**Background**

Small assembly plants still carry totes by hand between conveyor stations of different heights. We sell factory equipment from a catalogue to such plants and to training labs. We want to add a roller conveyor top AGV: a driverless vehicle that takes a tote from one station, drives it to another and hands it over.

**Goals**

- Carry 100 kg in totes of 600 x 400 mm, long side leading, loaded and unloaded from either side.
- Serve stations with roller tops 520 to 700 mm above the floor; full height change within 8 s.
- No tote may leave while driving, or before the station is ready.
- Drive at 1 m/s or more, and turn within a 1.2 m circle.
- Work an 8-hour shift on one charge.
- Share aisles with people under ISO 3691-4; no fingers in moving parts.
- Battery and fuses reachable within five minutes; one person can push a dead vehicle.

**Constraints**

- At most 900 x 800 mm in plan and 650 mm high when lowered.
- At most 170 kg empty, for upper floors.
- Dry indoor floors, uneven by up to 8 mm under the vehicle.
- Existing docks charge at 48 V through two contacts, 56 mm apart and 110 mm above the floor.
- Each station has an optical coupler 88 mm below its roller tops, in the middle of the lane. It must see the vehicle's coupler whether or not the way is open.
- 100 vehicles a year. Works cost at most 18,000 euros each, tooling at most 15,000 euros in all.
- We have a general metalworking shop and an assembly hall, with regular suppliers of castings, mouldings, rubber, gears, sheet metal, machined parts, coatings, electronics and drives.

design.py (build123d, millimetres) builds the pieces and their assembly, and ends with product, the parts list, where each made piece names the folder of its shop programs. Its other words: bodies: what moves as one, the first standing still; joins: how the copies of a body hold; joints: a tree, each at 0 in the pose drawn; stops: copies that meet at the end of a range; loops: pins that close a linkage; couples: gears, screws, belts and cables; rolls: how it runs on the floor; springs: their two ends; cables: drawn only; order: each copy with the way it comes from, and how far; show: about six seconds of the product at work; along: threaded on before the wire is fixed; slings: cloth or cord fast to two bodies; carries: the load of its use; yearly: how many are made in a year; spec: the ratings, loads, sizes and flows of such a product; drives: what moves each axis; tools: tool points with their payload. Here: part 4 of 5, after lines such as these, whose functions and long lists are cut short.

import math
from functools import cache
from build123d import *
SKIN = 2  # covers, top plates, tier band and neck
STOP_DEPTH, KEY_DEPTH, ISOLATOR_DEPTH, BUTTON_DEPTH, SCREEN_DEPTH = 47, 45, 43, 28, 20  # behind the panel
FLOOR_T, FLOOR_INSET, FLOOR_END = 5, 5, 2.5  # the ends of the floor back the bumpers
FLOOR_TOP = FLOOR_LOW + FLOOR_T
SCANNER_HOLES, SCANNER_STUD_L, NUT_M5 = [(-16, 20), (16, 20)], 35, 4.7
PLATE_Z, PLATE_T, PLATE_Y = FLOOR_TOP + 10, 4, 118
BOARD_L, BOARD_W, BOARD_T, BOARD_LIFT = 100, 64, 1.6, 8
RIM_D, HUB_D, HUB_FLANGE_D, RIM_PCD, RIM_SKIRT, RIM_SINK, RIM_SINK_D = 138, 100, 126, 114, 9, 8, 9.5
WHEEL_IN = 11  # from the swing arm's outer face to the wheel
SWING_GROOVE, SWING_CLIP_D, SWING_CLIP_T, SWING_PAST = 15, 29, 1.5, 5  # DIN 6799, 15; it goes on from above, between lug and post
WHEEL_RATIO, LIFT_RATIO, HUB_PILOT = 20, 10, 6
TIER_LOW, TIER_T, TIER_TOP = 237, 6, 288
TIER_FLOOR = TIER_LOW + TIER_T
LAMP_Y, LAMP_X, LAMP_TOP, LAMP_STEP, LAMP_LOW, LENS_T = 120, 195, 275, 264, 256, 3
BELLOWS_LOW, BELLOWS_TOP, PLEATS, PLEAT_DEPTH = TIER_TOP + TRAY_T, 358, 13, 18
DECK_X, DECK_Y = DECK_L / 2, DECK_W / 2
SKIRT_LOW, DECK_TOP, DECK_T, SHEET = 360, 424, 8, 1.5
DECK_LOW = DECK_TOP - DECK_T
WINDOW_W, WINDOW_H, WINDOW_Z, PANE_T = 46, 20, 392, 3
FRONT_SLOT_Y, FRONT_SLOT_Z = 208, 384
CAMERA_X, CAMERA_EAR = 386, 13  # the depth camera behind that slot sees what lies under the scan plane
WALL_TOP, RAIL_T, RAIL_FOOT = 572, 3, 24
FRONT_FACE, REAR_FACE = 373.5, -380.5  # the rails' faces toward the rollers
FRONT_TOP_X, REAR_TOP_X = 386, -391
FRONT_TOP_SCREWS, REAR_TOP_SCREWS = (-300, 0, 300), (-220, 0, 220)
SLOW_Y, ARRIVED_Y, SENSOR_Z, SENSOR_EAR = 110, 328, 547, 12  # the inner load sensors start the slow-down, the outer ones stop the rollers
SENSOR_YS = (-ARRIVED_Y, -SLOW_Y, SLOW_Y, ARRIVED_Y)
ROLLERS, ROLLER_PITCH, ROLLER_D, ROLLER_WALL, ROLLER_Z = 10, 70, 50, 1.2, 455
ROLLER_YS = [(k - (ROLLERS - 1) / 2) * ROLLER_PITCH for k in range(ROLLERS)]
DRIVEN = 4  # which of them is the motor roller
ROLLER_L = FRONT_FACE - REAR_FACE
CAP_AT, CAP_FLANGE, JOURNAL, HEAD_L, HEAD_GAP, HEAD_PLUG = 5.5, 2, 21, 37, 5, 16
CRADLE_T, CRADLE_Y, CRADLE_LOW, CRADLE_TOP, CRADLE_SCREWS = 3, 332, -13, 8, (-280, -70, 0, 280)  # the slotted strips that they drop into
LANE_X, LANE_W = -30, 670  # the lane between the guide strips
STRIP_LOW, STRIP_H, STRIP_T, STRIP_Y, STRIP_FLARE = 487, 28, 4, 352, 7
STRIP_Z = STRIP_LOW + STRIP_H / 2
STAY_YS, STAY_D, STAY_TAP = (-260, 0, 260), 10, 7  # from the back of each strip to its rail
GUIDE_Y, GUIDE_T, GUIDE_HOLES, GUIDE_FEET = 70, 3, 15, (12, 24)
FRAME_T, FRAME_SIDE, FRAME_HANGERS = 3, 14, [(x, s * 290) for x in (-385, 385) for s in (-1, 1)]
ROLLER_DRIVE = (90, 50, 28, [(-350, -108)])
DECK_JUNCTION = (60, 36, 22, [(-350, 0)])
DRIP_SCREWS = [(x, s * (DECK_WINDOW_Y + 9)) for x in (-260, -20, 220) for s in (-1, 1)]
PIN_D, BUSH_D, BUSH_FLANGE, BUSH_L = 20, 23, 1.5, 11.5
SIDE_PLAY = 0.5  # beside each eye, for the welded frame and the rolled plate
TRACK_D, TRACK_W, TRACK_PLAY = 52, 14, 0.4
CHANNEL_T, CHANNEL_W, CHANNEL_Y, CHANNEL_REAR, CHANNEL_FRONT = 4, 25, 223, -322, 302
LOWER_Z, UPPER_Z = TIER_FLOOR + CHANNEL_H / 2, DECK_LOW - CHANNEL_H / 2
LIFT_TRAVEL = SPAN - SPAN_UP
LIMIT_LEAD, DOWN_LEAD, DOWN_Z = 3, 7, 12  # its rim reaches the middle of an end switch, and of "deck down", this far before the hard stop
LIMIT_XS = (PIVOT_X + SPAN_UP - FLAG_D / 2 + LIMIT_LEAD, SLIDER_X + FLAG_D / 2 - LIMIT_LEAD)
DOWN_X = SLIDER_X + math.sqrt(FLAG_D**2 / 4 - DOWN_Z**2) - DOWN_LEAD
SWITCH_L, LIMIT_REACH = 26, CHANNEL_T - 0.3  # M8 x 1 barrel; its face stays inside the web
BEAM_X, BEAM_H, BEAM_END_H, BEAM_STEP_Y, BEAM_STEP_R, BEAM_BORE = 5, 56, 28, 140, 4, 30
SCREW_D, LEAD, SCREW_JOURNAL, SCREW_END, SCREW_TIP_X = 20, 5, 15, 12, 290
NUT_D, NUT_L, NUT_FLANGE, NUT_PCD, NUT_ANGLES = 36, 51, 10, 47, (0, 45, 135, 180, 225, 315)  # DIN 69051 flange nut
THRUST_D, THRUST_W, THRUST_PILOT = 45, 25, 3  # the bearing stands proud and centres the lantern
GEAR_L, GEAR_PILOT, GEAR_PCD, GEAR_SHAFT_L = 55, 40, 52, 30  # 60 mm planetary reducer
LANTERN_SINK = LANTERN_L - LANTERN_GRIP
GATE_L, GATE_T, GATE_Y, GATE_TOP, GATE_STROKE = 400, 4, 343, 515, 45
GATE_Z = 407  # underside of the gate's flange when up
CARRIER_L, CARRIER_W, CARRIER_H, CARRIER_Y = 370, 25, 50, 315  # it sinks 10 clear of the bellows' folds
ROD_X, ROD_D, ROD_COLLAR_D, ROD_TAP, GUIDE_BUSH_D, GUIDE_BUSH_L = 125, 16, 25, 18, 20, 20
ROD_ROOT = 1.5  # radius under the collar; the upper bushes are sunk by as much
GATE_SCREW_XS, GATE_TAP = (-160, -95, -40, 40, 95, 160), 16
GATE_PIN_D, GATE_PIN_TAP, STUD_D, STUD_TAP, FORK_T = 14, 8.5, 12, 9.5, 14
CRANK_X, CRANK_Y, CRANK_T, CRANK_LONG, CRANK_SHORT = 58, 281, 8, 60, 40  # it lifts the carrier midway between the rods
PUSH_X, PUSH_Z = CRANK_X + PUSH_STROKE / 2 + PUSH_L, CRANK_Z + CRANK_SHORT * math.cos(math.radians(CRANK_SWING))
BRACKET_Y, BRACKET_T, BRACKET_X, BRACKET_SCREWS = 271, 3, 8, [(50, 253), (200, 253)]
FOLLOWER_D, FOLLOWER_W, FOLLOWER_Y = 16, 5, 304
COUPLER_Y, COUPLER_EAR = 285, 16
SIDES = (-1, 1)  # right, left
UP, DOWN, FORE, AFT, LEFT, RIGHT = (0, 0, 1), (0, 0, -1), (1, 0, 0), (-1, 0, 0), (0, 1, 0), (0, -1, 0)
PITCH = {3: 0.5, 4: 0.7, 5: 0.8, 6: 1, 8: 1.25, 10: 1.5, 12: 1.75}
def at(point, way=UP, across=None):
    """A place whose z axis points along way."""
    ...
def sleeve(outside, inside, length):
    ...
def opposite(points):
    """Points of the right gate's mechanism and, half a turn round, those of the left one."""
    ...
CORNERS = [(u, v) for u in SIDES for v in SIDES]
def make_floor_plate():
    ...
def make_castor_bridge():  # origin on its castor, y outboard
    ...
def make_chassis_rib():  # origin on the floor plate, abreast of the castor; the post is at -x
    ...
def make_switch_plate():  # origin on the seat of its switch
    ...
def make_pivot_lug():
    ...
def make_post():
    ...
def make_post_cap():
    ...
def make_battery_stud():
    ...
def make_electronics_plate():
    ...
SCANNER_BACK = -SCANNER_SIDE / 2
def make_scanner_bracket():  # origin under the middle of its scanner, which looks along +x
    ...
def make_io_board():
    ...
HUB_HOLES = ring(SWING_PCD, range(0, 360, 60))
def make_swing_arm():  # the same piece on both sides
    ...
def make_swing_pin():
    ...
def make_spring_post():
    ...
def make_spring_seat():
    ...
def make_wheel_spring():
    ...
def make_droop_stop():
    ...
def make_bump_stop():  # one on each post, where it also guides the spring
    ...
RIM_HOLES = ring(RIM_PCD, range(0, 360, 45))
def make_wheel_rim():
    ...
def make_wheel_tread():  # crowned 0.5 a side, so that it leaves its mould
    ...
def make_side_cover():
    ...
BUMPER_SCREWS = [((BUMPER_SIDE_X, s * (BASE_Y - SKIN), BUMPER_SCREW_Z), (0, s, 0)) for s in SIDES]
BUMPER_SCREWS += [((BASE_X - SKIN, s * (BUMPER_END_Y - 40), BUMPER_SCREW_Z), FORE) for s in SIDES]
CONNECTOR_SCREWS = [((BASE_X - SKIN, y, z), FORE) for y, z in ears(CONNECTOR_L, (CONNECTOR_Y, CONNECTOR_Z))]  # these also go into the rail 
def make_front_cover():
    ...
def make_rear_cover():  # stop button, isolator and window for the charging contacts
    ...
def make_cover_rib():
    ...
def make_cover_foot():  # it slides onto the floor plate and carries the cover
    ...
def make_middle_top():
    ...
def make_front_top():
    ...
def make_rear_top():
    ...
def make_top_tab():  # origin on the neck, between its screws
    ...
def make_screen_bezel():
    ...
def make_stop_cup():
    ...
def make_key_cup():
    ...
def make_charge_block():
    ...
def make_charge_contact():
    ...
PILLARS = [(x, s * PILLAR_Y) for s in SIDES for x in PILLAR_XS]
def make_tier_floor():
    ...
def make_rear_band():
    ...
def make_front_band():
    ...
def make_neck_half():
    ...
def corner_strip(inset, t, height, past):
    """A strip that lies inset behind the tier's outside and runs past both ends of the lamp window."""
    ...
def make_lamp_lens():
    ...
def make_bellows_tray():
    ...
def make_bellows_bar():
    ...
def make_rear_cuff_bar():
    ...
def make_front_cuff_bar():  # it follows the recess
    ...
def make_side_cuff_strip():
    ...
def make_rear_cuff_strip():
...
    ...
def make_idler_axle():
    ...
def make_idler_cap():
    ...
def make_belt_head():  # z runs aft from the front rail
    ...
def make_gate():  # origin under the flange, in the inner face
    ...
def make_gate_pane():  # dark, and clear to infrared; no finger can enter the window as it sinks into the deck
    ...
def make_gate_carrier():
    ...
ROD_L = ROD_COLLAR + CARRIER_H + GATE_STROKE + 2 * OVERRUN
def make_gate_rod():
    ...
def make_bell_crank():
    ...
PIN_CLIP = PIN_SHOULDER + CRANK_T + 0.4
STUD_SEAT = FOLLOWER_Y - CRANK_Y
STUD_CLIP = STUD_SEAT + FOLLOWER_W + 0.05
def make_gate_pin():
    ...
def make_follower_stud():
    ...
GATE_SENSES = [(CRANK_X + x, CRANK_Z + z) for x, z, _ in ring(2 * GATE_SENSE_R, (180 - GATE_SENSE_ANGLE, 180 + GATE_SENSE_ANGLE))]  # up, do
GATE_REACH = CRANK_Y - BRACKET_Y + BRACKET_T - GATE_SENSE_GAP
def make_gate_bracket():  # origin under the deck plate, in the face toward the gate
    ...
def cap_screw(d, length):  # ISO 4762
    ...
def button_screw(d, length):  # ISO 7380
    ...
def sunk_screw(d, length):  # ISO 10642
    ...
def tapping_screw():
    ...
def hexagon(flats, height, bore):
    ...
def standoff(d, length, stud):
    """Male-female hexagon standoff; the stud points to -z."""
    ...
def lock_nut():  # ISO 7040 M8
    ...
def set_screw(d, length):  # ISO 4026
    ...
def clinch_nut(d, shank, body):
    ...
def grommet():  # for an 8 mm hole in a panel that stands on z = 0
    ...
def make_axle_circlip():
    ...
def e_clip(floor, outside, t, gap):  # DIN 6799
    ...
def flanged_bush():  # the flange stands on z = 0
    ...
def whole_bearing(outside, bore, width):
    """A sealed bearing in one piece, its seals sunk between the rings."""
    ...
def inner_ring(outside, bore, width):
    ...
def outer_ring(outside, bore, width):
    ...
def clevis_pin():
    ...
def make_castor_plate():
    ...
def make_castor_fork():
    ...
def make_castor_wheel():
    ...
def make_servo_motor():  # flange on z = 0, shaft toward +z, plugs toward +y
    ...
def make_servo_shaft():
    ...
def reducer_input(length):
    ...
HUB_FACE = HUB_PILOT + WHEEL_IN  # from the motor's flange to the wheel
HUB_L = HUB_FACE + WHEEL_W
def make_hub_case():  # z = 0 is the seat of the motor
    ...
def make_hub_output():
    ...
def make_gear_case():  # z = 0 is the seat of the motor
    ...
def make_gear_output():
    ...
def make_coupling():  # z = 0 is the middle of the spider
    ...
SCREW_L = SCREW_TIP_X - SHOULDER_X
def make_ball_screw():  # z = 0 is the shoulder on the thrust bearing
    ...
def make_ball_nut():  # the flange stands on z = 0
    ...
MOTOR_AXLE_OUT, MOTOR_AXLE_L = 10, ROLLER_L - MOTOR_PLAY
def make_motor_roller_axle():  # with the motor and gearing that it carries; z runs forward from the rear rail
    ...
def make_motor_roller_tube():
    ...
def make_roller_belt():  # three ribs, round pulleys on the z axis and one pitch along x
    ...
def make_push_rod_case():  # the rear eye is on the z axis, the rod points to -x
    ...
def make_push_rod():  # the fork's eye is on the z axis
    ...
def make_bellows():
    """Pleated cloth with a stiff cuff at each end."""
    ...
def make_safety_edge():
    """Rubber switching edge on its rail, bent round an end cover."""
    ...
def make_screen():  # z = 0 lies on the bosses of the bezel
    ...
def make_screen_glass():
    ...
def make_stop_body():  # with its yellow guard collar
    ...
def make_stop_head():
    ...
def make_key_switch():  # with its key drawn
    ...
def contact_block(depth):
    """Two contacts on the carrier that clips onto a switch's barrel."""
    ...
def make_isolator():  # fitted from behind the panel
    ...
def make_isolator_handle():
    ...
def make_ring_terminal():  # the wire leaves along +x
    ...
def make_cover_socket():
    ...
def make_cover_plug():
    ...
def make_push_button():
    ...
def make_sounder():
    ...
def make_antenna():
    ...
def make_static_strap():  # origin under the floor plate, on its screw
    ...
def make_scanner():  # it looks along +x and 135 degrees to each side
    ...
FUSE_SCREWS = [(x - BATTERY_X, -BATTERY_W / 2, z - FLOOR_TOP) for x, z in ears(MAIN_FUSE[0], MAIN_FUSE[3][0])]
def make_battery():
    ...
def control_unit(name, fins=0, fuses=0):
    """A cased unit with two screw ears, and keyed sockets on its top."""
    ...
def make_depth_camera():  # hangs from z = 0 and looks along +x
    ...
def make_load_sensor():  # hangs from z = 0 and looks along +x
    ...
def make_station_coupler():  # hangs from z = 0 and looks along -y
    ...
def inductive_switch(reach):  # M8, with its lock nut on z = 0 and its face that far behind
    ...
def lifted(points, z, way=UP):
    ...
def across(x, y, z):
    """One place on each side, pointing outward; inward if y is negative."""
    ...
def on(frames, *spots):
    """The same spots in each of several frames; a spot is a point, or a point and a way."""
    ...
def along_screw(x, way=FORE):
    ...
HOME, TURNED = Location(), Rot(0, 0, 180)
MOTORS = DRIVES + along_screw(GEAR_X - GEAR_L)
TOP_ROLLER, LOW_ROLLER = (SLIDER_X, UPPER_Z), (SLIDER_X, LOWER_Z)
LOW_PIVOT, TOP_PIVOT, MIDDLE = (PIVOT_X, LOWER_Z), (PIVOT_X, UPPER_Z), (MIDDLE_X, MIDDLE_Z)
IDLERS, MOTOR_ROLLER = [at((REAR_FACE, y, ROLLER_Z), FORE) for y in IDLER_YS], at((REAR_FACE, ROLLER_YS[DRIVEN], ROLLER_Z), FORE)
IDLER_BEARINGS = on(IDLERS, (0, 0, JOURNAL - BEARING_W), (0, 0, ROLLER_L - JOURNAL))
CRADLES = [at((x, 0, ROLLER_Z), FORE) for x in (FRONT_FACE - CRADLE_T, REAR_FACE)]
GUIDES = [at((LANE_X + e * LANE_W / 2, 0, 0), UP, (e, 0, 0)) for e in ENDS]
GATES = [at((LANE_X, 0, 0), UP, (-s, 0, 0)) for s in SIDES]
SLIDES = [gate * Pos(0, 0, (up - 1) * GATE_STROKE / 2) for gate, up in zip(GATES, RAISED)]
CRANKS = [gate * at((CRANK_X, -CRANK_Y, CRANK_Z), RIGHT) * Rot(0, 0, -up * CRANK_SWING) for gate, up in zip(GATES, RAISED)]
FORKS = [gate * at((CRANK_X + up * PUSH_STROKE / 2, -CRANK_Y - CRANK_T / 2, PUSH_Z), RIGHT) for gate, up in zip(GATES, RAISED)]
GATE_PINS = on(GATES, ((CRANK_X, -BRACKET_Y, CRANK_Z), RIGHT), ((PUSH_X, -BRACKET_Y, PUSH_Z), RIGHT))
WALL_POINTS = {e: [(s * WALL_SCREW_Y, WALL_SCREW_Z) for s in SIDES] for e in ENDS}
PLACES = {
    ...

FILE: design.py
    "Reducer screw": on(along_screw(BEAM_X - LANTERN_SINK), *GEAR_HOLES),
    "Limit switch": [at((x, CHANNEL_Y, LOWER_Z), LEFT) for x in LIMIT_XS] + [at((DOWN_X, -CHANNEL_Y, LOWER_Z - DOWN_Z), RIGHT)],
    # deck
    "Deck plate": [HOME],
    "Deck screw": lifted(PILLARS, DECK_TOP),
    "Drip sheet": [HOME],
    "Drip sheet screw": lifted(DRIP_SCREWS, DECK_TOP + SHEET),
    "Deck skirt": [HOME],
    "Skirt pane": across(LANE_X, SHEET - DECK_Y, WINDOW_Z),
    "Rear skirt": [HOME],
    "Skirt screw": [at(Vector(p) + Vector(way) * SHEET, way) for p, way in EDGE_SCREWS],
    "Frame standoff": lifted(FRAME_HANGERS, DECK_LOW, DOWN),
    "Bellows frame": lifted([(0, 0)], BELLOWS_TOP),
    "Frame screw": lifted(FRAME_HANGERS, BELLOWS_TOP, DOWN),
    "Roller drive": [at((*ROLLER_DRIVE[3][0], DECK_LOW), DOWN, LEFT)],
    "Roller drive screw": lifted(ROLLER_DRIVE_SCREWS, DECK_LOW - 2, DOWN),
    "Deck junction": [at((*DECK_JUNCTION[3][0], DECK_LOW), DOWN, LEFT)],
    "Junction screw": lifted(JUNCTION_SCREWS, DECK_LOW - 2, DOWN),
    "Depth camera": lifted([(CAMERA_X, FRONT_SLOT_Y)], DECK_LOW),
    "Camera screw": lifted(CAMERA_SCREWS, DECK_TOP),
    "Station coupler": on(GATES, (0, -COUPLER_Y, DECK_LOW)),
    "Coupler screw": lifted(COUPLER_SCREWS, DECK_TOP),
    "Front rail": [HOME],
    "Rear rail": [HOME],
    "Rail screw": lifted(RAIL_SCREWS, DECK_TOP + RAIL_T),
    "Axle cradle": CRADLES,
    "Cradle screw": [at((face + e * RAIL_T, y, ROLLER_Z), (e, 0, 0)) for e, face in ENDS.items() for y in CRADLE_SCREWS],
    "Load sensor": lifted([(SENSOR_SCREWS[0][0], y) for y in SENSOR_YS], RAIL_TOP - RAIL_T),
    "Sensor screw": lifted(SENSOR_SCREWS, RAIL_TOP),
    "Front standoff": [at((FRONT_FACE + RAIL_T, *p), FORE) for p in WALL_POINTS[1]],
    "Rear standoff": [at((REAR_FACE - RAIL_T, *p), AFT) for p in WALL_POINTS[-1]],
    "Front wall": [HOME],
    "Wall cap": [HOME],
    "Rear wall": [HOME],
    "Wall screw": [at((e * DECK_X, *p), (e, 0, 0)) for e in ENDS for p in WALL_POINTS[e]]
    + lifted([(FRONT_TOP_X, y) for y in FRONT_TOP_SCREWS] + [(REAR_TOP_X, y) for y in REAR_TOP_SCREWS], WALL_TOP),
    "Belt cover": [HOME],
    "Finger guard": [HOME],
    "Guide strip": on(GUIDES, (0, 0, STRIP_Z)),
    "Front stay": on(GUIDES[:1], *[((STRIP_T, y, STRIP_Z), FORE) for y in STAY_YS]),
    "Rear stay": on(GUIDES[1:], *[((STRIP_T, y, STRIP_Z), FORE) for y in STAY_YS]),
    "Front stay screw": [at((FRONT_FACE + RAIL_T, y, STRIP_Z), FORE) for y in STAY_YS],
    "Rear stay screw": [at((REAR_FACE - RAIL_T, y, STRIP_Z), AFT) for y in STAY_YS],
    "Guide post": on(GUIDES, *[(0, s * GUIDE_Y, DECK_TOP) for s in SIDES]),
    "Strip screw": on(GUIDES, *[((STRIP_T + GUIDE_T, u * GUIDE_Y + v * GUIDE_HOLES, STRIP_Z), FORE) for u, v in CORNERS]),
    "Guide screw": lifted(GUIDE_SCREWS, DECK_TOP + GUIDE_T),
    # rollers
    "Idler tube": on(IDLERS, (0, 0, CAP_AT + CAP_FLANGE)),
    "Idler axle": on(IDLERS, (0, 0, ROLLER_L / 2)),
    "Idler cap": on(IDLERS, (0, 0, CAP_AT)),
    "Belt head": on(IDLERS, ((0, 0, ROLLER_L), DOWN)),
    "Idler bearing inner": IDLER_BEARINGS,
    "Idler bearing outer": IDLER_BEARINGS,
    "Motor roller axle": [MOTOR_ROLLER],
    "Motor roller tube": [MOTOR_ROLLER],
    "Motor roller nut": on([MOTOR_ROLLER], ((0, 0, -RAIL_T), DOWN)),
    "Roller screw": on(IDLERS, ((0, 0, -RAIL_T), DOWN)) + [at((FRONT_FACE + RAIL_T, y, ROLLER_Z), FORE) for y in ROLLER_YS],
    "Roller belt": [at((FRONT_FACE - GROOVE_ZS[2 if k % 2 else 6], y, ROLLER_Z), FORE) for k, y in enumerate(ROLLER_YS[:-1])],
    # load gates
    "Gate": on(SLIDES, (0, -GATE_Y, GATE_Z)),
    "Gate pane": on(SLIDES, ((0, -GATE_Y, WINDOW_Z + GATE_STROKE), RIGHT)),
    "Gate carrier": on(SLIDES, (0, -CARRIER_Y, GATE_Z - CARRIER_H / 2)),
    "Guide bush": on(SLIDES, *[((s * ROD_X, -CARRIER_Y, z), way) for z, way in ((GATE_Z - ROD_ROOT - GUIDE_BUSH_L, UP), (GATE_Z - CARRIER_H + GUIDE_BUSH_L, DOWN)) for s in SIDES]),
    "Gate screw": on(SLIDES, *[(x, -CARRIER_Y, GATE_Z + GATE_T) for x in GATE_SCREW_XS]),
    "Gate rod": lifted(GATE_RODS, DECK_LOW, DOWN),
    "Rod screw": lifted(GATE_RODS, DECK_TOP),
    "Rod washer": lifted(GATE_RODS, DECK_LOW - ROD_L, DOWN),
    "Rod end screw": lifted(GATE_RODS, DECK_LOW - ROD_L - 2, DOWN),
    "Gate bracket": on(GATES, (0, -BRACKET_Y, DECK_LOW)),
    "Bracket screw": lifted(opposite(BRACKET_SCREWS), DECK_LOW - BRACKET_T, DOWN),
    "Gate switch": on(GATES, *[((x, BRACKET_T - BRACKET_Y, z), LEFT) for x, z in GATE_SENSES]),
    "Gate pin": GATE_PINS,
    "Gate pin screw": on(GATE_PINS, ((0, 0, -BRACKET_T), DOWN)),
    "Gate pin clip": on(GATE_PINS, (0, 0, PIN_CLIP + 0.02)),
    "Bell crank": CRANKS,
    "Crank bush": CRANKS,
    "Follower stud": on(CRANKS, (-CRANK_LONG, 0, 0)),
    "Follower screw": on(CRANKS, ((-CRANK_LONG, 0, 0), DOWN)),
    "Gate follower": on(CRANKS, (-CRANK_LONG, 0, STUD_SEAT)),
    "Follower clip": on(CRANKS, (-CRANK_LONG, 0, STUD_CLIP + 0.02)),
    "Push rod case": on(GATES, ((PUSH_X, -CRANK_Y - CRANK_T / 2, PUSH_Z), RIGHT)),
    "Push rod": FORKS,
    "Clevis pin": on(FORKS, (0, 0, -FORK_T / 2)),
    "Clevis clip": on(FORKS, (0, 0, FORK_T / 2 + 0.12)),
}


def placed(name, shape):
    return [place * shape for place in PLACES[name]]


SCREWS = {  # standard, thread, length
    "Castor screw": ("ISO7380", 8, 20), "Post screw": ("ISO7380", 8, 20), "Hub screw": ("ISO4762", 6, 40), "Motor screw": ("ISO4762", 5, 16),
    "Rim screw": ("ISO4762", 5, 40), "Battery screw": ("ISO4762", 5, 8), "Plate screw": ("ISO7380", 4, 10), "Unit screw": ("ISO4762", 4, 6),
    "Board screw": ("ISO7380", 3, 6), "Scanner screw": ("ISO4762", 4, 10), "Cover screw": ("ISO7380", 4, 8),
    "Edge screw": ("ISO7380", 4, 8), "Charge block screw": ("ISO7380", 5, 12), "Top screw": ("ISO7380", 4, 6), "Modem screw": ("ISO4762", 4, 8),
    "Tray screw": ("ISO7380", 5, 10), "Lift screw": ("ISO4762", 6, 70), "Pillar screw": ("ISO4762", 6, 16), "Axle screw": ("ISO4762", 8, 16),
    "Ball nut screw": ("ISO4762", 6, 20), "Thrust beam screw": ("ISO4762", 8, 16), "Lantern screw": ("ISO4762", 6, 25), "Rib screw": ("ISO7380", 4, 6),
    "Reducer screw": ("ISO4762", 5, 40), "Deck screw": ("ISO7380", 6, 25), "Skirt screw": ("ISO7380", 3, 6), "Frame screw": ("ISO10642", 3, 10),
    "Roller drive screw": ("ISO4762", 4, 8), "Coupler screw": ("ISO7380", 4, 14), "Rail screw": ("ISO7380", 5, 10), "Sensor screw": ("ISO10642", 3, 8),
    "Wall screw": ("ISO7380", 3, 5), "Strip screw": ("ISO7380", 3, 6), "Guide screw": ("ISO7380", 4, 10), "Tab screw": ("ISO7380", 4, 8),
    "Roller screw": ("ISO7380", 8, 16), "Gate screw": ("ISO7380", 6, 16), "Rod screw": ("ISO7380", 8, 20), "Rod end screw": ("ISO7380", 8, 16),
    "Bracket screw": ("ISO4762", 5, 10), "Gate pin screw": ("ISO7380", 5, 10), "Spring post screw": ("ISO7380", 5, 16), "Spring seat screw": ("ISO4762", 5, 20),
    "Drip sheet screw": ("ISO7380", 4, 8), "Battery stud screw": ("ISO7380", 5, 12), "Prop screw": ("ISO4762", 12, 100), "Follower screw": ("ISO7380", 5, 16),
    "Front stay screw": ("ISO7380", 4, 10), "Rear stay screw": ("ISO7380", 4, 8), "Strap screw": ("ISO7380", 4, 6), "Main fuse screw": ("ISO4762", 4, 8),
    "Bellows screw": ("ISO7380", 3, 10), "Junction screw": ("ISO4762", 4, 8), "Camera screw": ("ISO7380", 4, 14), "Cradle screw": ("ISO7380", 4, 6),
    "Socket screw": ("ISO7380", 4, 10),
}


def screw(name):
    standard, d, length = SCREWS[name]
    return {"ISO4762": cap_screw, "ISO7380": button_screw, "ISO10642": sunk_screw}[standard](d, length)


if __name__ == "__main__":
    assembly = Compound(children=[
        *placed("Floor plate", make_floor_plate()),  # Floor plate
        *placed("Castor bridge", make_castor_bridge()),  # Castor bridge
        *placed("Chassis rib", make_chassis_rib()),  # Chassis rib
        *placed("Switch plate", make_switch_plate()),  # Switch plate
        *placed("Pivot lug", make_pivot_lug()),  # Pivot lug
        *placed("Castor plate", make_castor_plate()),  # Castor plate
        *placed("Castor fork", make_castor_fork()),  # Castor fork
        *placed("Castor wheel", make_castor_wheel()),  # Castor wheel
        *placed("Castor screw", screw("Castor screw")),  # Castor screw
        *placed("Castor nut", lock_nut()),  # Castor nut
        *placed("Post", make_post()),  # Post
        *placed("Post cap", make_post_cap()),  # Post cap
        *placed("Post screw", screw("Post screw")),  # Post screw
        *placed("Static strap", make_static_strap()),  # Static strap
        *placed("Strap screw", screw("Strap screw")),  # Strap screw
        *placed("Swing arm", make_swing_arm()),  # Swing arm
        *placed("Swing bush", flanged_bush()),  # Swing bush
        *placed("Swing pin", make_swing_pin()),  # Swing pin
        *placed("Swing pin screw", set_screw(5, 12)),  # Swing pin screw
        *placed("Swing circlip", e_clip(SWING_GROOVE, SWING_CLIP_D, SWING_CLIP_T, 12.6)),  # Swing circlip
        *placed("Hub reducer case", make_hub_case()),  # Hub reducer case
        *placed("Hub reducer input", reducer_input(HUB_L - 11)),  # Hub reducer input
        *placed("Hub reducer output", make_hub_output()),  # Hub reducer output
        *placed("Hub screw", screw("Hub screw")),  # Hub screw
        *placed("Servo motor", make_servo_motor()),  # Servo motor
        *placed("Servo shaft", make_servo_shaft()),  # Servo shaft
        *placed("Motor screw", screw("Motor screw")),  # Motor screw
        *placed("Wheel rim", make_wheel_rim()),  # Wheel rim
        *placed("Wheel tread", make_wheel_tread()),  # Wheel tread
        *placed("Rim screw", screw("Rim screw")),  # Rim screw
        *placed("Spring post", make_spring_post()),  # Spring post
        *placed("Spring post screw", screw("Spring post screw")),  # Spring post screw
        *placed("Droop stop", make_droop_stop()),  # Droop stop
        *placed("Bump stop", make_bump_stop()),  # Bump stop
        *placed("Wheel spring", make_wheel_spring()),  # Wheel spring

        *placed("Spring seat", make_spring_seat()),  # Spring seat
        *placed("Spring seat screw", screw("Spring seat screw")),  # Spring seat screw
        *placed("Battery", make_battery()),  # Battery
        *placed("Battery screw", screw("Battery screw")),  # Battery screw
        *placed("Battery stud", make_battery_stud()),  # Battery stud
        *placed("Battery stud screw", screw("Battery stud screw")),  # Battery stud screw
        *placed("Battery plug", control_unit("Battery plug")),  # Battery plug
        *placed("Main fuse", control_unit("Main fuse")),  # Main fuse
        *placed("Main fuse screw", screw("Main fuse screw")),  # Main fuse screw
        *placed("Brake release", control_unit("Brake release")),  # Brake release
        *placed("Plate standoff", standoff(4, PLATE_Z - FLOOR_TOP, FLOOR_T)),  # Plate standoff
        *placed("Electronics plate", make_electronics_plate()),  # Electronics plate
        *placed("Plate screw", screw("Plate screw")),  # Plate screw
        *placed("Servo drive", control_unit("Servo drive", fins=8)),  # Servo drive
        *placed("Converter", control_unit("Converter", fins=6)),  # Converter
        *placed("Contactor", control_unit("Contactor")),  # Contactor
        *placed("Precharge relay", control_unit("Precharge relay")),  # Precharge relay
        *placed("Fuse block", control_unit("Fuse block", fuses=10)),  # Fuse block
        *placed("Computer", control_unit("Computer", fins=4)),  # Computer
        *placed("Safety controller", control_unit("Safety controller")),  # Safety controller
        *placed("Unit screw", screw("Unit screw")),  # Unit screw
        *placed("IO board", make_io_board()),  # IO board
        *placed("Board standoff", standoff(3, BOARD_LIFT, 6)),  # Board standoff
        *placed("Board screw", screw("Board screw")),  # Board screw
        *placed("Scanner bracket", make_scanner_bracket()),  # Scanner bracket
        *placed("Scanner foot screw", set_screw(5, SCANNER_STUD_L)),  # Scanner foot screw
        *placed("Levelling nut", hexagon(8, NUT_M5, 5)),  # Levelling nut
        *placed("Laser scanner", make_scanner()),  # Laser scanner
        *placed("Scanner screw", screw("Scanner screw")),  # Scanner screw
        *placed("Side cover", make_side_cover()),  # Side cover
        *placed("Clinch nut", clinch_nut(4, 5.4, 7.9)),  # Clinch nut
        *placed("Front cover", make_front_cover()),  # Front cover
        *placed("Rear cover", make_rear_cover()),  # Rear cover
        *placed("Cover rib", make_cover_rib()),  # Cover rib
        *placed("Cover foot", make_cover_foot()),  # Cover foot
        *placed("Cover screw", screw("Cover screw")),  # Cover screw
        *placed("Safety edge", make_safety_edge()),  # Safety edge
        *placed("Edge screw", screw("Edge screw")),  # Edge screw
        *placed("Grommet", grommet()),  # Grommet
        *placed("Cover socket", make_cover_socket()),  # Cover socket
        *placed("Cover plug", make_cover_plug()),  # Cover plug
        *placed("Socket screw", screw("Socket screw")),  # Socket screw
        *placed("Screen bezel", make_screen_bezel()),  # Screen bezel
        *placed("Touch screen", make_screen()),  # Touch screen
        *placed("Screen glass", make_screen_glass()),  # Screen glass
        *placed("Screen screw", tapping_screw()),  # Screen screw
        *placed("Stop cup", make_stop_cup()),  # Stop cup
        *placed("Key cup", make_key_cup()),  # Key cup
        *placed("Stop button", make_stop_body()),  # Stop button
        *placed("Stop button head", make_stop_head()),  # Stop button head
        *placed("Stop contacts", contact_block(STOP_DEPTH)),  # Stop contacts
        *placed("Key switch", make_key_switch()),  # Key switch
        *placed("Key contacts", contact_block(KEY_DEPTH)),  # Key contacts
        *placed("Isolator", make_isolator()),  # Isolator
        *placed("Isolator handle", make_isolator_handle()),  # Isolator handle
        *placed("Switch nut", hexagon(26, 4, 22)),  # Switch nut
        *placed("Charge block", make_charge_block()),  # Charge block
        *placed("Charge contact", make_charge_contact()),  # Charge contact
        *placed("Contact nut", hexagon(13, 6.8, 8)),  # Contact nut
        *placed("Charge terminal", make_ring_terminal()),  # Charge terminal
        *placed("Terminal nut", hexagon(13, 4, 8)),  # Terminal nut
        *placed("Charge block screw", screw("Charge block screw")),  # Charge block screw
        *placed("Middle top", make_middle_top()),  # Middle top
        *placed("Front top", make_front_top()),  # Front top
        *placed("Rear top", make_rear_top()),  # Rear top
        *placed("Top screw", screw("Top screw")),  # Top screw
        *placed("Rib screw", screw("Rib screw")),  # Rib screw
        *placed("Top tab", make_top_tab()),  # Top tab
        *placed("Tab screw", screw("Tab screw")),  # Tab screw
        *placed("Push button", make_push_button()),  # Push button
        *placed("Sounder", make_sounder()),  # Sounder
        *placed("Button nut", hexagon(19, 2.5, 16)),  # Button nut
        *placed("Tier floor", make_tier_floor()),  # Tier floor
        *placed("Front band", make_front_band()),  # Front band
        *placed("Rear band", make_rear_band()),  # Rear band
        *placed("Neck half", make_neck_half()),  # Neck half
        *placed("Neck nut", clinch_nut(4, 5.4, 7.9)),  # Neck nut
        *placed("Lamp lens", make_lamp_lens()),  # Lamp lens
        *placed("Light strip", corner_strip(SKIN + LENS_T, 4, 12, 0)),  # Light strip
        *placed("Modem", control_unit("Modem")),  # Modem
        *placed("Modem screw", screw("Modem screw")),  # Modem screw
        *placed("Tier standoff", standoff(5, TIER_TOP - TIER_FLOOR, TIER_T)),  # Tier standoff
        *placed("Bellows tray", make_bellows_tray()),  # Bellows tray
        *placed("Tray screw", screw("Tray screw")),  # Tray screw
        *placed("Bellows", make_bellows()),  # Bellows
        *placed("Bellows bar", make_bellows_bar()),  # Bellows bar
        *placed("Rear cuff bar", make_rear_cuff_bar()),  # Rear cuff bar
        *placed("Front cuff bar", make_front_cuff_bar()),  # Front cuff bar
        *placed("Side cuff strip", make_side_cuff_strip()),  # Side cuff strip
        *placed("Rear cuff strip", make_rear_cuff_strip()),  # Rear cuff strip
        *placed("Front cuff strip", make_front_cuff_strip()),  # Front cuff strip
        *placed("Bellows screw", screw("Bellows screw")),  # Bellows screw
        *placed("Antenna", make_antenna()),  # Antenna
        *placed("Antenna nut", hexagon(19, 2.5, 16)),  # Antenna nut
        *placed("Lift channel", make_lift_channel()),  # Lift channel
        *placed("Lower pillar", make_lower_pillar()),  # Lower pillar
        *placed("Stop block", make_stop_block()),  # Stop block
        *placed("Service prop", make_service_prop()),  # Service prop
        *placed("Prop screw", screw("Prop screw")),  # Prop screw
        *placed("Lift washer", sleeve(17, 6.4, 3)),  # Lift washer
        *placed("Lift screw", screw("Lift screw")),  # Lift screw
        *placed("Upper pillar", make_upper_pillar()),  # Upper pillar
        *placed("Pillar screw", screw("Pillar screw")),  # Pillar screw
        *placed("Outer arm", make_outer_arm()),  # Outer arm
        *placed("Inner arm", make_inner_arm()),  # Inner arm
        *placed("Tie tube", make_tie_tube()),  # Tie tube
        *placed("Torque tube", make_torque_tube()),  # Torque tube
        *placed("Scissor brace", make_scissor_brace()),  # Scissor brace
        *placed("Inner bush", flanged_bush()),  # Inner bush
        *placed("Outer bush", flanged_bush()),  # Outer bush
        *placed("Roller shim", sleeve(28, 20.1, SIDE_PLAY)),  # Roller shim
        *placed("Lower axle", make_lower_axle()),  # Lower axle
        *placed("Upper axle", make_upper_axle()),  # Upper axle
        *placed("Middle axle", make_middle_axle()),  # Middle axle
        *placed("Track axle", make_track_axle()),  # Track axle
        *placed("Stub axle", make_stub_axle()),  # Stub axle
        *placed("Stub screw", set_screw(5, 16)),  # Stub screw
        *placed("Track roller", whole_bearing(TRACK_D, PIN_D, TRACK_W)),  # Track roller
        *placed("Axle pad", make_axle_pad()),  # Axle pad
        *placed("Switch flag", make_switch_flag()),  # Switch flag
        *placed("Axle circlip", make_axle_circlip()),  # Axle circlip
        *placed("Axle washer", sleeve(24, 8.4, 2)),  # Axle washer
        *placed("Axle screw", screw("Axle screw")),  # Axle screw
        *placed("Crossbar", make_crossbar()),  # Crossbar
        *placed("Ball nut", make_ball_nut()),  # Ball nut
        *placed("Ball nut screw", screw("Ball nut screw")),  # Ball nut screw
        *placed("Ball screw", make_ball_screw()),  # Ball screw
        *placed("Thrust beam", make_thrust_beam()),  # Thrust beam
        *placed("Trunnion", make_trunnion()),  # Trunnion
        *placed("Trunnion washer", sleeve(24, 8.4, 2)),  # Trunnion washer
        *placed("Thrust beam screw", screw("Thrust beam screw")),  # Thrust beam screw
        *placed("Thrust bearing inner", inner_ring(THRUST_D, SCREW_JOURNAL, THRUST_W)),  # Thrust bearing inner
        *placed("Thrust bearing outer", outer_ring(THRUST_D, SCREW_JOURNAL, THRUST_W)),  # Thrust bearing outer
        *placed("Bearing nut", sleeve(25, SCREW_JOURNAL, 8)),  # Bearing nut
        *placed("Coupling", make_coupling()),  # Coupling
        *placed("Lantern", make_lantern()),  # Lantern
        *placed("Lantern screw", screw("Lantern screw")),  # Lantern screw
        *placed("Lift reducer case", make_gear_case()),  # Lift reducer case
        *placed("Lift reducer input", reducer_input(GEAR_L - 17.1)),  # Lift reducer input
        *placed("Lift reducer output", make_gear_output()),  # Lift reducer output
        *placed("Reducer screw", screw("Reducer screw")),  # Reducer screw
        *placed("Limit switch", inductive_switch(LIMIT_REACH)),  # Limit switch
        *placed("Deck plate", make_deck_plate()),  # Deck plate
        *placed("Deck screw", screw("Deck screw")),  # Deck screw
        *placed("Drip sheet", make_drip_sheet()),  # Drip sheet
        *placed("Drip sheet screw", screw("Drip sheet screw")),  # Drip sheet screw
        *placed("Deck skirt", make_deck_skirt()),  # Deck skirt
        *placed("Skirt pane", make_skirt_pane()),  # Skirt pane
        *placed("Rear skirt", make_rear_skirt()),  # Rear skirt
        *placed("Skirt screw", screw("Skirt screw")),  # Skirt screw
        *placed("Frame standoff", standoff(3, DECK_LOW - BELLOWS_TOP - FRAME_T, 6)),  # Frame standoff
        *placed("Bellows frame", make_bellows_frame()),  # Bellows frame
        *placed("Frame screw", screw("Frame screw")),  # Frame screw
        *placed("Roller drive", control_unit("Roller drive")),  # Roller drive
        *placed("Roller drive screw", screw("Roller drive screw")),  # Roller drive screw
        *placed("Deck junction", control_unit("Deck junction")),  # Deck junction
        *placed("Junction screw", screw("Junction screw")),  # Junction screw
        *placed("Depth camera", make_depth_camera()),  # Depth camera
        *placed("Camera screw", screw("Camera screw")),  # Camera screw
        *placed("Station coupler", make_station_coupler()),  # Station coupler
        *placed("Coupler screw", screw("Coupler screw")),  # Coupler screw
        *placed("Front rail", make_front_rail()),  # Front rail
        *placed("Rear rail", make_rear_rail()),  # Rear rail
        *placed("Rail screw", screw("Rail screw")),  # Rail screw
        *placed("Axle cradle", make_axle_cradle()),  # Axle cradle
        *placed("Cradle screw", screw("Cradle screw")),  # Cradle screw
        *placed("Load sensor", make_load_sensor()),  # Load sensor
        *placed("Sensor screw", screw("Sensor screw")),  # Sensor screw
        *placed("Front standoff", standoff(3, DECK_X - SHEET - FRONT_FACE - RAIL_T, RAIL_T)),  # Front standoff
        *placed("Rear standoff", standoff(3, DECK_X - SHEET + REAR_FACE - RAIL_T, RAIL_T)),  # Rear standoff
        *placed("Front wall", make_front_wall()),  # Front wall
        *placed("Wall cap", make_wall_cap()),  # Wall cap
        *placed("Rear wall", make_rear_wall()),  # Rear wall
        *placed("Wall screw", screw("Wall screw")),  # Wall screw
        *placed("Belt cover", make_belt_cover()),  # Belt cover
        *placed("Finger guard", make_finger_guard()),  # Finger guard
        *placed("Guide strip", make_guide_strip()),  # Guide strip
        *placed("Front stay", make_front_stay()),  # Front stay
        *placed("Rear stay", make_rear_stay()),  # Rear stay
        *placed("Front stay screw", screw("Front stay screw")),  # Front stay screw
        *placed("Rear stay screw", screw("Rear stay screw")),  # Rear stay screw
        *placed("Guide post", make_guide_post()),  # Guide post
        *placed("Strip screw", screw("Strip screw")),  # Strip screw
        *placed("Guide screw", screw("Guide screw")),  # Guide screw
        *placed("Idler tube", make_idler_tube()),  # Idler tube
        *placed("Idler axle", make_idler_axle()),  # Idler axle
        *placed("Idler cap", make_idler_cap()),  # Idler cap
        *placed("Belt head", make_belt_head()),  # Belt head
        *placed("Idler bearing inner", inner_ring(BEARING_D, 15, BEARING_W)),  # Idler bearing inner
        *placed("Idler bearing outer", outer_ring(BEARING_D, 15, BEARING_W)),  # Idler bearing outer
        *placed("Motor roller axle", make_motor_roller_axle()),  # Motor roller axle
        *placed("Motor roller tube", make_motor_roller_tube()),  # Motor roller tube
        *placed("Motor roller nut", hexagon(18, 6, 12)),  # Motor roller nut
        *placed("Roller screw", screw("Roller screw")),  # Roller screw
        *placed("Roller belt", make_roller_belt()),  # Roller belt
        *placed("Gate", make_gate()),  # Gate
        *placed("Gate pane", make_gate_pane()),  # Gate pane
        *placed("Gate carrier", make_gate_carrier()),  # Gate carrier
        *placed("Guide bush", sleeve(GUIDE_BUSH_D, ROD_D, GUIDE_BUSH_L)),  # Guide bush
        *placed("Gate screw", screw("Gate screw")),  # Gate screw
        *placed("Gate rod", make_gate_rod()),  # Gate rod
        *placed("Rod screw", screw("Rod screw")),  # Rod screw
        *placed("Rod washer", sleeve(24, 8.4, 2)),  # Rod washer
        *placed("Rod end screw", screw("Rod end screw")),  # Rod end screw
        *placed("Gate bracket", make_gate_bracket()),  # Gate bracket
        *placed("Bracket screw", screw("Bracket screw")),  # Bracket screw
        *placed("Gate switch", inductive_switch(GATE_REACH)),  # Gate switch
        *placed("Gate pin", make_gate_pin()),  # Gate pin
        *placed("Gate pin screw", screw("Gate pin screw")),  # Gate pin screw
        *placed("Gate pin clip", e_clip(6, 12, 0.7, 5.2)),  # Gate pin clip
        *placed("Bell crank", make_bell_crank()),  # Bell crank
        *placed("Crank bush", sleeve(10, 8, CRANK_T)),  # Crank bush
        *placed("Follower stud", make_follower_stud()),  # Follower stud
        *placed("Follower screw", screw("Follower screw")),  # Follower screw
        *placed("Gate follower", whole_bearing(FOLLOWER_D, 5, FOLLOWER_W)),  # Gate follower
        *placed("Follower clip", e_clip(4, 9, 0.7, 3.3)),  # Follower clip
        *placed("Push rod case", make_push_rod_case()),  # Push rod case
        *placed("Push rod", make_push_rod()),  # Push rod
        *placed("Clevis pin", clevis_pin()),  # Clevis pin
        *placed("Clevis clip", e_clip(4, 9, 0.7, 3.3)),  # Clevis clip
    ])


# ================================================================ the product
def copies(*names):
    return [f"{name}-{k + 1}" for name in names for k in range(len(PLACES[name]))]


def share(k, of, *names):
    """The k-th of several equal shares of each name's copies."""
    return [copy for name in names for n in [len(PLACES[name]) // of] for copy in copies(name)[k * n:(k + 1) * n]]


def numbered(name, *numbers):
    return [f"{name}-{n}" for n in numbers]


def place_of(copy):
    name, _, number = copy.rpartition("-")
    return PLACES[name][int(number) - 1]


def rounded(vector):
    return [round(v, 3) + 0 for v in vector]


def origin(place):
    return rounded(place.position)


def axis(place, sign=1):
    return rounded(place.z_axis.direction * sign)


def made(name, material, finish, **more):
    return {name: {"folder": name.lower().replace(" ", "_"), "material": material, "finish": finish, **more}}


def bought(sold_as, material, parts):
    """parts: for each piece of the unit its finish, grams and threads."""
    return {name: {"bought": sold_as, "material": material, "finish": finish, "grams": grams, **({"threads": threads} if threads else {})}
            for name, (finish, grams, *threads) in parts.items()}


def thread(male, d, start, way, length, pitch=None):
    return {"male": male, "d": d, "pitch": pitch or PITCH[d], "from": rounded(start), "to": rounded(Vector(start) + Vector(way) * length)}


def tapped(d, depth, way, points):
    return [thread(False, d, p, way, depth) for p in points]


def bought_standoff(name, d, length, stud, grams):
    threads = thread(True, d, (0, 0, 0), DOWN, stud), thread(False, d, (0, 0, length), DOWN, min(length - 1, 10))
    return bought(f"male-female hexagon standoff M{d} x {length:g} + {stud}", "brass", {name: ("nickel", grams, *threads)})


BLUE, BLACK, ZINC, ALU = "#1c6fd0 paint", "#141416 paint", "zinc steel", "aluminium"
S235, C45, AL5052, AL6061, STAINLESS, ACETAL = "mild steel S235", "steel C45", "aluminium 5052-H32", "aluminium 6061-T6", "stainless steel 304", "acetal (POM)"
CUFF_BARS, CUFF_STRIPS = ("Bellows bar", "Rear cuff bar", "Front cuff bar"), ("Side cuff strip", "Rear cuff strip", "Front cuff strip")
MADE = {
    (S235, "dark grey paint"): ["Floor plate", "Castor bridge", "Chassis rib", "Post", "Post cap", "Switch plate", "Pivot lug", "Outer arm", "Tie tube", "Torque tube"],
    (S235, BLUE): ["Axle cradle"],
    (S235, BLACK): CUFF_STRIPS,
    ("structural steel S355", BLUE): ["Gate"],
    ("structural steel S355", "dark grey paint"): ["Inner arm", "Scissor brace"],
    (S235, ZINC): ["Lift channel", "Lower pillar", "Stop block", "Service prop", "Bell crank", "Gate bracket"],
    (C45, "blackened steel"): ["Swing pin", "Lower axle", "Upper axle", "Middle axle", "Track axle", "Trunnion"],
    ("alloy steel 42CrMo4", "blackened steel"): ["Stub axle"],
    ("free-cutting steel 11SMnPb30", ZINC): ["Spring post", "Spring seat", "Upper pillar", "Gate pin", "Follower stud", "Battery stud", "Switch flag"],
    ("alloy steel 42CrMo4", "nickel"): ["Gate rod"],
    (AL5052, BLUE): ["Side cover", "Front cover", "Rear cover", "Cover rib", "Cover foot", "Deck skirt", "Rear skirt", "Front rail", "Rear rail",
                     "Front wall", "Wall cap", "Rear wall", "Belt cover", "Finger guard", "Drip sheet"],
    (AL5052, BLACK): ["Middle top", "Front top", "Rear top", "Top tab", "Tier floor", "Front band", "Rear band", "Neck half", "Bellows tray", "Bellows frame"],
    (AL5052, ALU): ["Electronics plate", "Scanner bracket"],
    (AL6061, BLUE): ["Deck plate"],
    (AL6061, ALU): ["Swing arm", "Crossbar", "Thrust beam", "Lantern", "Idler axle", "Gate carrier"],
    (AL6061, BLACK): ["Wheel rim", *CUFF_BARS],
    ("phosphor bronze", "bronze"): ["Axle pad"],
    (STAINLESS, "stainless steel"): ["Idler tube", "Front stay", "Rear stay"],
    (STAINLESS, "#e4e4e8 polished stainless steel"): ["Guide strip", "Guide post"],
    (ACETAL, "black plastic"): ["Idler cap", "Belt head", "Charge block"],
    ("PA12", BLUE): ["Screen bezel", "Stop cup", "Key cup"],
    ("acrylic", "white plastic"): ["Lamp lens"],
    ("acrylic", "black plastic"): ["Skirt pane", "Gate pane"],
    ("rubber", "#3a2220 rubber"): ["Wheel tread"],
    ("rubber PU", "black rubber"): ["Droop stop", "Bump stop"],  # 90 Shore A
    ("spring steel", "blackened steel"): ["Wheel spring"],
    ("copper", "nickel"): ["Charge contact"],
    ("FR4", "green"): ["IO board"],
}
PIECES = {name: entry for (material, finish), names in MADE.items() for one in names for name, entry in made(one, material, finish).items()}
PIECES |= {name: {"bought": f"{standard} M{d}x{length}"} for name, (standard, d, length) in SCREWS.items()}  # all set with threadlocker
PIECES["Idler tube"]["set"] = True
for name in ("Skirt screw", "Wall screw", "Strip screw"):
    PIECES[name]["finish"] = ZINC
PIECES |= {name: {"bought": sold_as} for name, sold_as in {
    "Screen screw": "TAPPING 2.9x13", "Contact nut": "ISO4032 M8", "Motor roller nut": "ISO4035 M12", "Clinch nut": "CLINCH M4", "Neck nut": "CLINCH M4",
    "Castor nut": "ISO7040 M8", "Levelling nut": "ISO4032 M5", "Scanner foot screw": f"ISO4026 M5x{SCANNER_STUD_L}", "Terminal nut": "ISO4035 M8", "Stub screw": "ISO4026 M5x16", "Swing pin screw": "ISO4026 M5x12",
    "Gate pin clip": "DIN6799 6", "Follower clip": "DIN6799 4", "Clevis clip": "DIN6799 4",
    "Gate follower": "BEARING 625",
    "Idler bearing inner": "BEARING 6002", "Idler bearing outer": "BEARING 6002"}.items()}
MOTOR_THREADS = tapped(5, 10, UP, MOTOR_HOLES)
for unit in [
    *[bought("flanged composite bush 20 x 23 x 11.5, flange 30", "steel with bronze and PTFE lining", {name: ("tin-plated steel", 11)}) for name in ("Swing bush", "Inner bush", "Outer bush")],
    bought("shaft circlip DIN 471 20 x 1.2, groove 19 x 1.3", "spring steel", {"Axle circlip": ("blackened spring steel", 1.3)}),
    bought("E-type circlip DIN 6799 for a 15 mm groove, 29 x 1.5", "spring steel", {"Swing circlip": ("blackened spring steel", 3.4)}),
    bought("shim DIN 988, 20 x 28 x 0.5", "steel", {"Roller shim": ("bright steel", 1.2)}),  # it leaves the rolled arm 1.1 before the circlip's groove
    bought("heavy washer DIN 7349 M6, 17 x 3", "steel", {"Lift washer": (ZINC, 4.6)}),
    *[bought("large washer ISO7093 M8, 24 x 2", "steel", {name: (ZINC, 6)}) for name in ("Axle washer", "Trunnion washer", "Rod washer")],
    bought("clevis pin 5 x 16 with groove", "steel", {"Clevis pin": (ZINC, 3)}),
    bought("sintered bronze bush 16 x 20 x 20", "sintered bronze", {"Guide bush": ("bronze", 15)}),
    bought("sintered bronze bush 8 x 10 x 8", "sintered bronze", {"Crank bush": ("bronze", 1.5)}),
    bought("track roller bearing LR204-2RS, 20 x 52 x 14", "bearing steel", {"Track roller": ("bright steel", 150)}),
    bought("double-row angular contact ball bearing ZKLN1545-2RS, 15 x 45 x 25", "bearing steel",
           {"Thrust bearing inner": ("bright steel", 55), "Thrust bearing outer": ("bright steel", 155)}),
    bought("precision lock nut M15x1", "steel", {"Bearing nut": ("blackened steel", 18, thread(False, SCREW_JOURNAL, (0, 0, 0), UP, 8, 1))}),
    bought("hex lock nut M22x1.5", "PA6", {"Switch nut": ("grey plastic", 2, thread(False, 22, (0, 0, 0), UP, 4, 1.5))}),
    *[bought("hex lock nut M16x1", "brass", {name: ("nickel", 2.4, thread(False, 16, (0, 0, 0), UP, 2.5, 1))}) for name in ("Button nut", "Antenna nut")],
    bought_standoff("Plate standoff", 4, PLATE_Z - FLOOR_TOP, FLOOR_T, 3),
    bought_standoff("Board standoff", 3, BOARD_LIFT, 6, 1.7),
    bought_standoff("Tier standoff", 5, TIER_TOP - TIER_FLOOR, TIER_T, 15),
    bought_standoff("Frame standoff", 3, DECK_LOW - BELLOWS_TOP - FRAME_T, 6, 12),
    bought_standoff("Front standoff", 3, DECK_X - SHEET - FRONT_FACE - RAIL_T, RAIL_T, 4.5),
    bought_standoff("Rear standoff", 3, DECK_X - SHEET + REAR_FACE - RAIL_T, RAIL_T, 3),
    bought("swivel castor, top plate 77 x 67, 75 x 25 polyurethane, 100 kg", "steel", {"Castor plate": (ZINC, 150), "Castor fork": (ZINC, 190), "Castor wheel": ("#8c1c1c plastic", 90)}),
    bought("servo motor 48 V 400 W, 1.27 Nm at 3000 rpm, 60 mm flange, with 24 V spring brake of 1.5 Nm and two-channel safety encoder", "aluminium",
           {"Servo motor": ("black paint", 1350), "Servo shaft": ("bright steel", 300)}),
    bought("planetary hub reducer 20:1, 60 Nm, sealed output bearings, keyed clamp hub", "steel", {
        "Hub reducer case": ("blackened steel", 1300, *MOTOR_THREADS, *tapped(6, WHEEL_IN - 1, UP, [(x, y, HUB_PILOT) for x, y, _ in HUB_HOLES])),
        "Hub reducer input": ("bright steel", 140),
        "Hub reducer output": ("blackened steel", 1100, *tapped(5, RIM_SKIRT, UP, [(x, y, HUB_FACE) for x, y, _ in RIM_HOLES]))}),
    bought("planetary reducer 10:1, 60 mm frame, 15 Nm, keyed clamp hub", "steel", {
        "Lift reducer case": (ALU, 650, *MOTOR_THREADS, *tapped(5, 12, DOWN, [(x, y, GEAR_L) for x, y, _ in GEAR_HOLES])),
        "Lift reducer input": ("bright steel", 80), "Lift reducer output": ("bright steel", 120)}),
    bought("jaw coupling 32 x 35, keyed clamp hubs 14 and 12, 12.5 Nm rated, 25 Nm peak", "aluminium", {"Coupling": (ALU, 60)}),
    bought(f"ball screw and nut 20 x 5, thread {SCREW_L} long, 15.2 kN", "bearing steel", {
        "Ball screw": ("bright steel", 735, thread(True, SCREW_D, (0, 0, 0), UP, SCREW_L, LEAD), thread(True, SCREW_JOURNAL, (0, 0, -40), UP, 16, 1)),
        "Ball nut": ("grey steel", 338, thread(False, SCREW_D, (0, 0, NUT_FLANGE), DOWN, NUT_L, LEAD))}),
    bought("motor roller 50 mm, brushless 48 V 80 W with gearing and Hall sensors, 0.42 m/s, 4.8 Nm, IP54, PJ belt head, axle with 13 mm flats", "steel", {
        "Motor roller axle": ("bright steel", 1300, thread(True, 12, (0, 0, 0), DOWN, MOTOR_AXLE_OUT, 1.75), *tapped(8, 18, DOWN, [(0, 0, MOTOR_AXLE_L)])),
        "Motor roller tube": ("stainless steel", 1400)}),
    bought("elastic three-rib belt PJ for rollers at 70 mm centres", "rubber", {"Roller belt": ("black rubber", 6)}),
    bought("electric linear actuator 24 V 12 W, 350 N, 15 mm/s, stroke 35, self-locking, with adjustable end switches", "aluminium",
           {"Push rod case": (ALU, 110), "Push rod": ("stainless steel", 35)}),
    bought("pleated lift-table bellows 796 x 716, 67 to 330 high, PVC-coated polyester, with cuffs", "fabric", {"Bellows": ("#19191a fabric", 900)}),
    bought("pressure-sensitive safety edge 35 x 16 on aluminium rail, two-channel", "rubber EPDM",
           {"Safety edge": ("#26262a rubber", 450, *[thread(False, 4, Vector(p) + Vector(way) * SKIN, way, 8) for p, way in BUMPER_SCREWS + CONNECTOR_SCREWS])}),
    bought("touch panel 7 inch, 24 V 6 W", "ABS", {"Touch screen": ("black plastic", 420), "Screen glass": ("#f0e6e6 plastic", 35)}),
    bought("emergency stop button 22 mm, 30 mm head, twist release, with yellow guard collar", "PA6",
           {"Stop button": ("#e8c020 plastic", 30, thread(True, 22, (0, 0, 0), DOWN, 11, 1.5)), "Stop button head": ("#d02028 plastic", 10)}),
    bought("clip-on switch contact block, 2 NC, 24 V 3 A", "PA6", {"Stop contacts": ("black plastic", 25)}),
    bought("key switch 22 mm with square bezel, two positions, maintained", "PA6", {"Key switch": ("black plastic", 30, thread(True, 22, (0, 0, 0), DOWN, 11, 1.5))}),
    bought("clip-on switch contact block, 2 NO, 24 V 3 A", "PA6", {"Key contacts": ("black plastic", 25)}),
    bought("vandal-proof key 16 mm with lit ring, momentary, 24 V 3 A", STAINLESS, {"Push button": ("stainless steel", 16, thread(True, 16, (0, 0, 0), DOWN, 14, 1))}),
    bought("safety laser scanner 270 degrees with switched fields, 24 V 4 W", "PC", {
        "Laser scanner": ("black plastic", 250, *tapped(4, 8, FORE, [(SCANNER_BACK, y, z) for y, z in SCANNER_HOLES]))}),
    bought("self-adhesive RGB LED strip 24 V 3 W", "PVC", {"Light strip": ("white plastic", 18)}),
    bought("LiFePO4 battery pack 48 V 40 Ah with protection board, thermistor and terminated CAN", "steel", {"Battery": ("#2c3440 paint", 17000, *tapped(4, 8, LEFT, FUSE_SCREWS))}),
    bought("battery terminal fuse 58 V 60 A in a covered holder, bolted over the plus pole", "PBT", {"Main fuse": ("grey plastic", 45)}),
    bought("servo drive 48 V, 12 A, 36 A peak, CAN, with safe torque off, brake output, two inputs and encoder output", "aluminium", {"Servo drive": ("#30343a paint", 350)}),
    bought("DC-DC converter 48 V to 24 V, 200 W, with two diode inputs and remote on", "aluminium", {"Converter": (ALU, 380)}),
    bought("DC contactor 80 V 100 A, coil 24 V, with mirror contact", "PBT", {"Contactor": ("black plastic", 190)}),
    bought("precharge relay 80 V with 22 ohm resistor, coil 24 V", "PBT", {"Precharge relay": ("black plastic", 70)}),
    bought("brake release module 24 V 2 A: changeover relays for two brake coils, protected standby cell and charger", "ABS", {"Brake release": ("grey plastic", 130)}),
    bought("two-pole battery plug and socket 120 A with signal pins", "PC", {"Battery plug": ("#3050b0 plastic", 110)}),
    bought("battery isolator switch 48 V 100 A for a 22 mm panel hole", "PA6", {"Isolator": ("black plastic", 120, thread(True, 22, (0, 0, 0), UP, 8, 1.5))}),
    bought("push-in handle for a battery isolator", "PA6", {"Isolator handle": ("#c02020 plastic", 9)}),
    bought("crimp ring terminal M8 for 4 mm2", "copper", {"Charge terminal": ("tin", 3)}),
    bought("flanged socket of a latching connector, 2 power contacts 60 V 40 A and 20 signal contacts", "PA6", {"Cover socket": ("black plastic", 22)}),
    bought("cable plug of a latching connector, 2 power contacts 60 V 40 A and 20 signal contacts", "PA6", {"Cover plug": ("grey plastic", 18)}),
    bought("grommet for an 8 mm hole in 2 mm sheet, bore 4", "rubber", {"Grommet": ("black rubber", 0.4)}),
    bought("ten-way blade fuse block 58 V with return bar: 4 x 25 A, 2 x 10 A, 5 A, 3 x 3 A", "PBT", {"Fuse block": ("grey plastic", 320)}),
    bought("fanless navigation computer 24 V 20 W with inertial sensor", "aluminium", {"Computer": ("#30343a paint", 650)}),
    bought("safety controller 24 V 6 W, two-channel, with speed monitor for two encoders, outputs 2 A", "PC", {"Safety controller": ("#e8c020 plastic", 430)}),
    bought("5G modem 24 V 6 W with two antenna sockets", "ABS", {"Modem": ("grey plastic", 160)}),
    bought("5G stub antenna with M16 stud and lead", "ABS", {"Antenna": ("black plastic", 25, thread(True, 16, (0, 0, 0), DOWN, 10, 1))}),
    bought("panel sounder 16 mm, 24 V, 85 dB", "ABS", {"Sounder": ("black plastic", 10, thread(True, 16, (0, 0, 0), DOWN, 14, 1))}),
    bought("depth camera 24 V 4 W, 90 degrees high, Ethernet", "ABS", {"Depth camera": ("black plastic", 90, *tapped(4, 8, DOWN, [(0, s * CAMERA_EAR, 0) for s in SIDES]))}),
    bought("passive sensor junction box, three ports and trunk", "PBT", {"Deck junction": ("#e8c020 plastic", 45)}),
    bought("antistatic drag strap 12 x 1.5", "rubber", {"Static strap": ("grey rubber", 1)}),
    bought("motor roller controller 48 V 5 A, CAN", "ABS", {"Roller drive": ("grey plastic", 110)}),
    bought("photoelectric sensor 24 V", "ABS", {"Load sensor": ("black plastic", 15, *tapped(3, 7, DOWN, [(0, s * SENSOR_EAR, 0) for s in SIDES]))}),
    bought("optical data coupler 24 V, CAN", "ABS", {"Station coupler": ("black plastic", 50, *tapped(4, 8, DOWN, [(s * COUPLER_EAR, 0, 0) for s in SIDES]))}),
    *[bought("inductive safety sensor M8 x 1, flush, 2 mm on steel, 24 V, two outputs", "brass", {name: ("nickel", 10, thread(True, 8, (0, 0, 0), DOWN, reach, 1))})
      for name, reach in (("Limit switch", LIMIT_REACH), ("Gate switch", GATE_REACH))],
]:
    PIECES |= unit

# ---------------------------------------------------------------- bodies and joints
NAMES = ("right", "left")
CASTOR_NAMES = ("rear right", "rear left", "front right", "front left")
ROLLER_NAMES = ["conveyor" if k == DRIVEN else f"roller {k + 1}" for k in range(ROLLERS)]
IDLER_NAMES = [name for name in ROLLER_NAMES if name != "conveyor"]
ROLLER_PULLEYS = copies("Belt head")[:DRIVEN] + copies("Motor roller tube") + copies("Belt head")[DRIVEN:]
DECK_PIECES = [
    "Upper axle", "Upper pillar", "Pillar screw", "Deck plate", "Deck screw", "Deck skirt", "Rear skirt", "Skirt screw", "Frame standoff", "Bellows frame", "Frame screw",
    "Roller drive", "Roller drive screw", "Station coupler", "Coupler screw", "Front rail", "Rear rail", "Rail screw", "Load sensor", "Sensor screw", "Front standoff",
    "Rear standoff", "Front wall", "Wall cap", "Rear wall", "Wall screw", "Belt cover", "Guide strip", "Guide post", "Strip screw", "Guide screw",
    "Idler axle", "Idler bearing inner", "Motor roller axle", "Motor roller nut", "Roller screw", "Roller belt", "Gate rod", "Rod screw", "Rod washer", "Rod end screw",
    "Gate bracket", "Bracket screw", "Gate pin", "Gate pin screw", "Gate pin clip", "Finger guard", "Drip sheet", "Drip sheet screw",
    "Skirt pane", "Front stay", "Rear stay", "Front stay screw", "Rear stay screw", "Deck junction", "Junction screw", "Depth camera", "Camera screw",
    "Axle cradle", "Cradle screw", "Gate switch"]
BODIES = {
    "chassis": copies("Floor plate"),
    "crossbar": copies("Crossbar", "Stub axle", "Stub screw", "Switch flag", "Ball nut", "Ball nut screw") + share(0, 2, "Track roller", "Axle pad") + numbered("Axle circlip", 1, 2),
    "inner arms": copies("Inner arm", "Tie tube", "Torque tube", "Scissor brace", "Inner bush"),
    "outer arms": copies("Outer arm", "Outer bush", "Middle axle", "Track axle", "Roller shim") + share(1, 2, "Track roller", "Axle pad") + numbered("Axle circlip", 3, 4, 5, 6),
    "deck": copies(*DECK_PIECES) + share(1, 2, "Lift channel", "Axle washer", "Axle screw", "IO board", "Board standoff", "Board screw", *CUFF_BARS, *CUFF_STRIPS, "Bellows screw")
    + numbered("Axle circlip", 9, 10),
    "lift screw": copies("Ball screw", "Thrust bearing inner", "Bearing nut", "Coupling", "Lift reducer output"),
    "lift rotor": ["Servo shaft-3", "Lift reducer input-1"],
    "conveyor": copies("Motor roller tube"),
}


def joint(name, kind, parent, child, place, way=None, **more):
    return {"name": name, "type": kind, "on": parent, "moves": child, "at": origin(place), "axis": list(way or axis(place)), **more}


def pivot(point):
    return at((point[0], 0, point[1]), LEFT)

JOINTS = [
    joint("lift", "slide", "chassis", "crossbar", pivot(LOW_ROLLER), AFT, range=[0, LIFT_TRAVEL]),
    joint("inner arms", "hinge", "crossbar", "inner arms", pivot(LOW_ROLLER)),
    joint("deck", "hinge", "inner arms", "deck", pivot(TOP_PIVOT)),
    joint("outer arms", "hinge", "chassis", "outer arms", pivot(LOW_PIVOT)),
    joint("lift screw", "hinge", "chassis", "lift screw", place_of("Ball screw-1")),
    joint("lift rotor", "hinge", "chassis", "lift rotor", MOTORS[2]),
    joint("conveyor", "hinge", "deck", "conveyor", MOTOR_ROLLER),
]
LOOPS = [
    {"between": ["inner arms", "outer arms"], "at": origin(pivot(MIDDLE)), "axis": LEFT},
    {"between": ["deck", "outer arms"], "at": origin(pivot(TOP_ROLLER)), "axis": LEFT, "type": "slot", "along": FORE},
]
COUPLES = [
    {"follows": "lift screw", "drive": "lift", "ratio": 360 / LEAD, "between": ["Ball screw-1", "Ball nut-1"], "unit": True},
    {"follows": "lift rotor", "drive": "lift screw", "ratio": LIFT_RATIO, "between": ["Lift reducer input-1", "Lift reducer output-1"], "unit": True},
]
STOPS = [{"joint": "lift", "at": 0, "between": ["Track roller-1", "Stop block-2"]}, {"joint": "lift", "at": LIFT_TRAVEL, "between": ["Track roller-1", "Stop block-1"]}]
# Lift: 1.27 Nm x 10 x 0.95 on a 5 mm lead at 0.9 gives 13.6 kN; the current limit keeps it under the screw's 15.2; 3000 rpm are 25 mm/s.
#   That limit falls as the deck rises, to 1.5 times what the rated load needs there. Should it fail, the arms bear 15 kN at 180 MPa.
# Wheels: 1.27 Nm x 20 x 0.9 gives 23 Nm; 150 rpm are 1.26 m/s. Springs of 100 N and its own weight press each wheel down with 390 N.
#   Starts and stops, safety stops too, are ramped at 1.3 m/s2: laden, 166 N a wheel on a load of 339 N, so it grips from a friction of 0.49.
#   That leaves 544 N on the castors at 135 kg: 125 Nm against the 83 of 100 kg on the last roller, should both near ones trail inward.
# Gates: 350 N x 40 / 60 x 0.9 gives 210 N. The inner load sensor, 234 before the gate, starts a ramp of 0.5 m/s2 (50 N at the rollers):
#   174 on, with 20 ms of delay, the load creeps at 0.1 m/s. The outer sensor stops it; at most it meets the gate with 0.7 kN.
DRIVEN_JOINTS = [
    {"joint": "lift", "by": ["Servo motor-3", "Servo shaft-3"], "rated": 13000, "peak": 15000, "speed": 25, "brake": True},
    {"joint": "conveyor", "by": ["Motor roller axle-1", "Motor roller tube-1"], "rated": 4.8, "peak": 9.2, "speed": 960},
]
SPRINGS = []
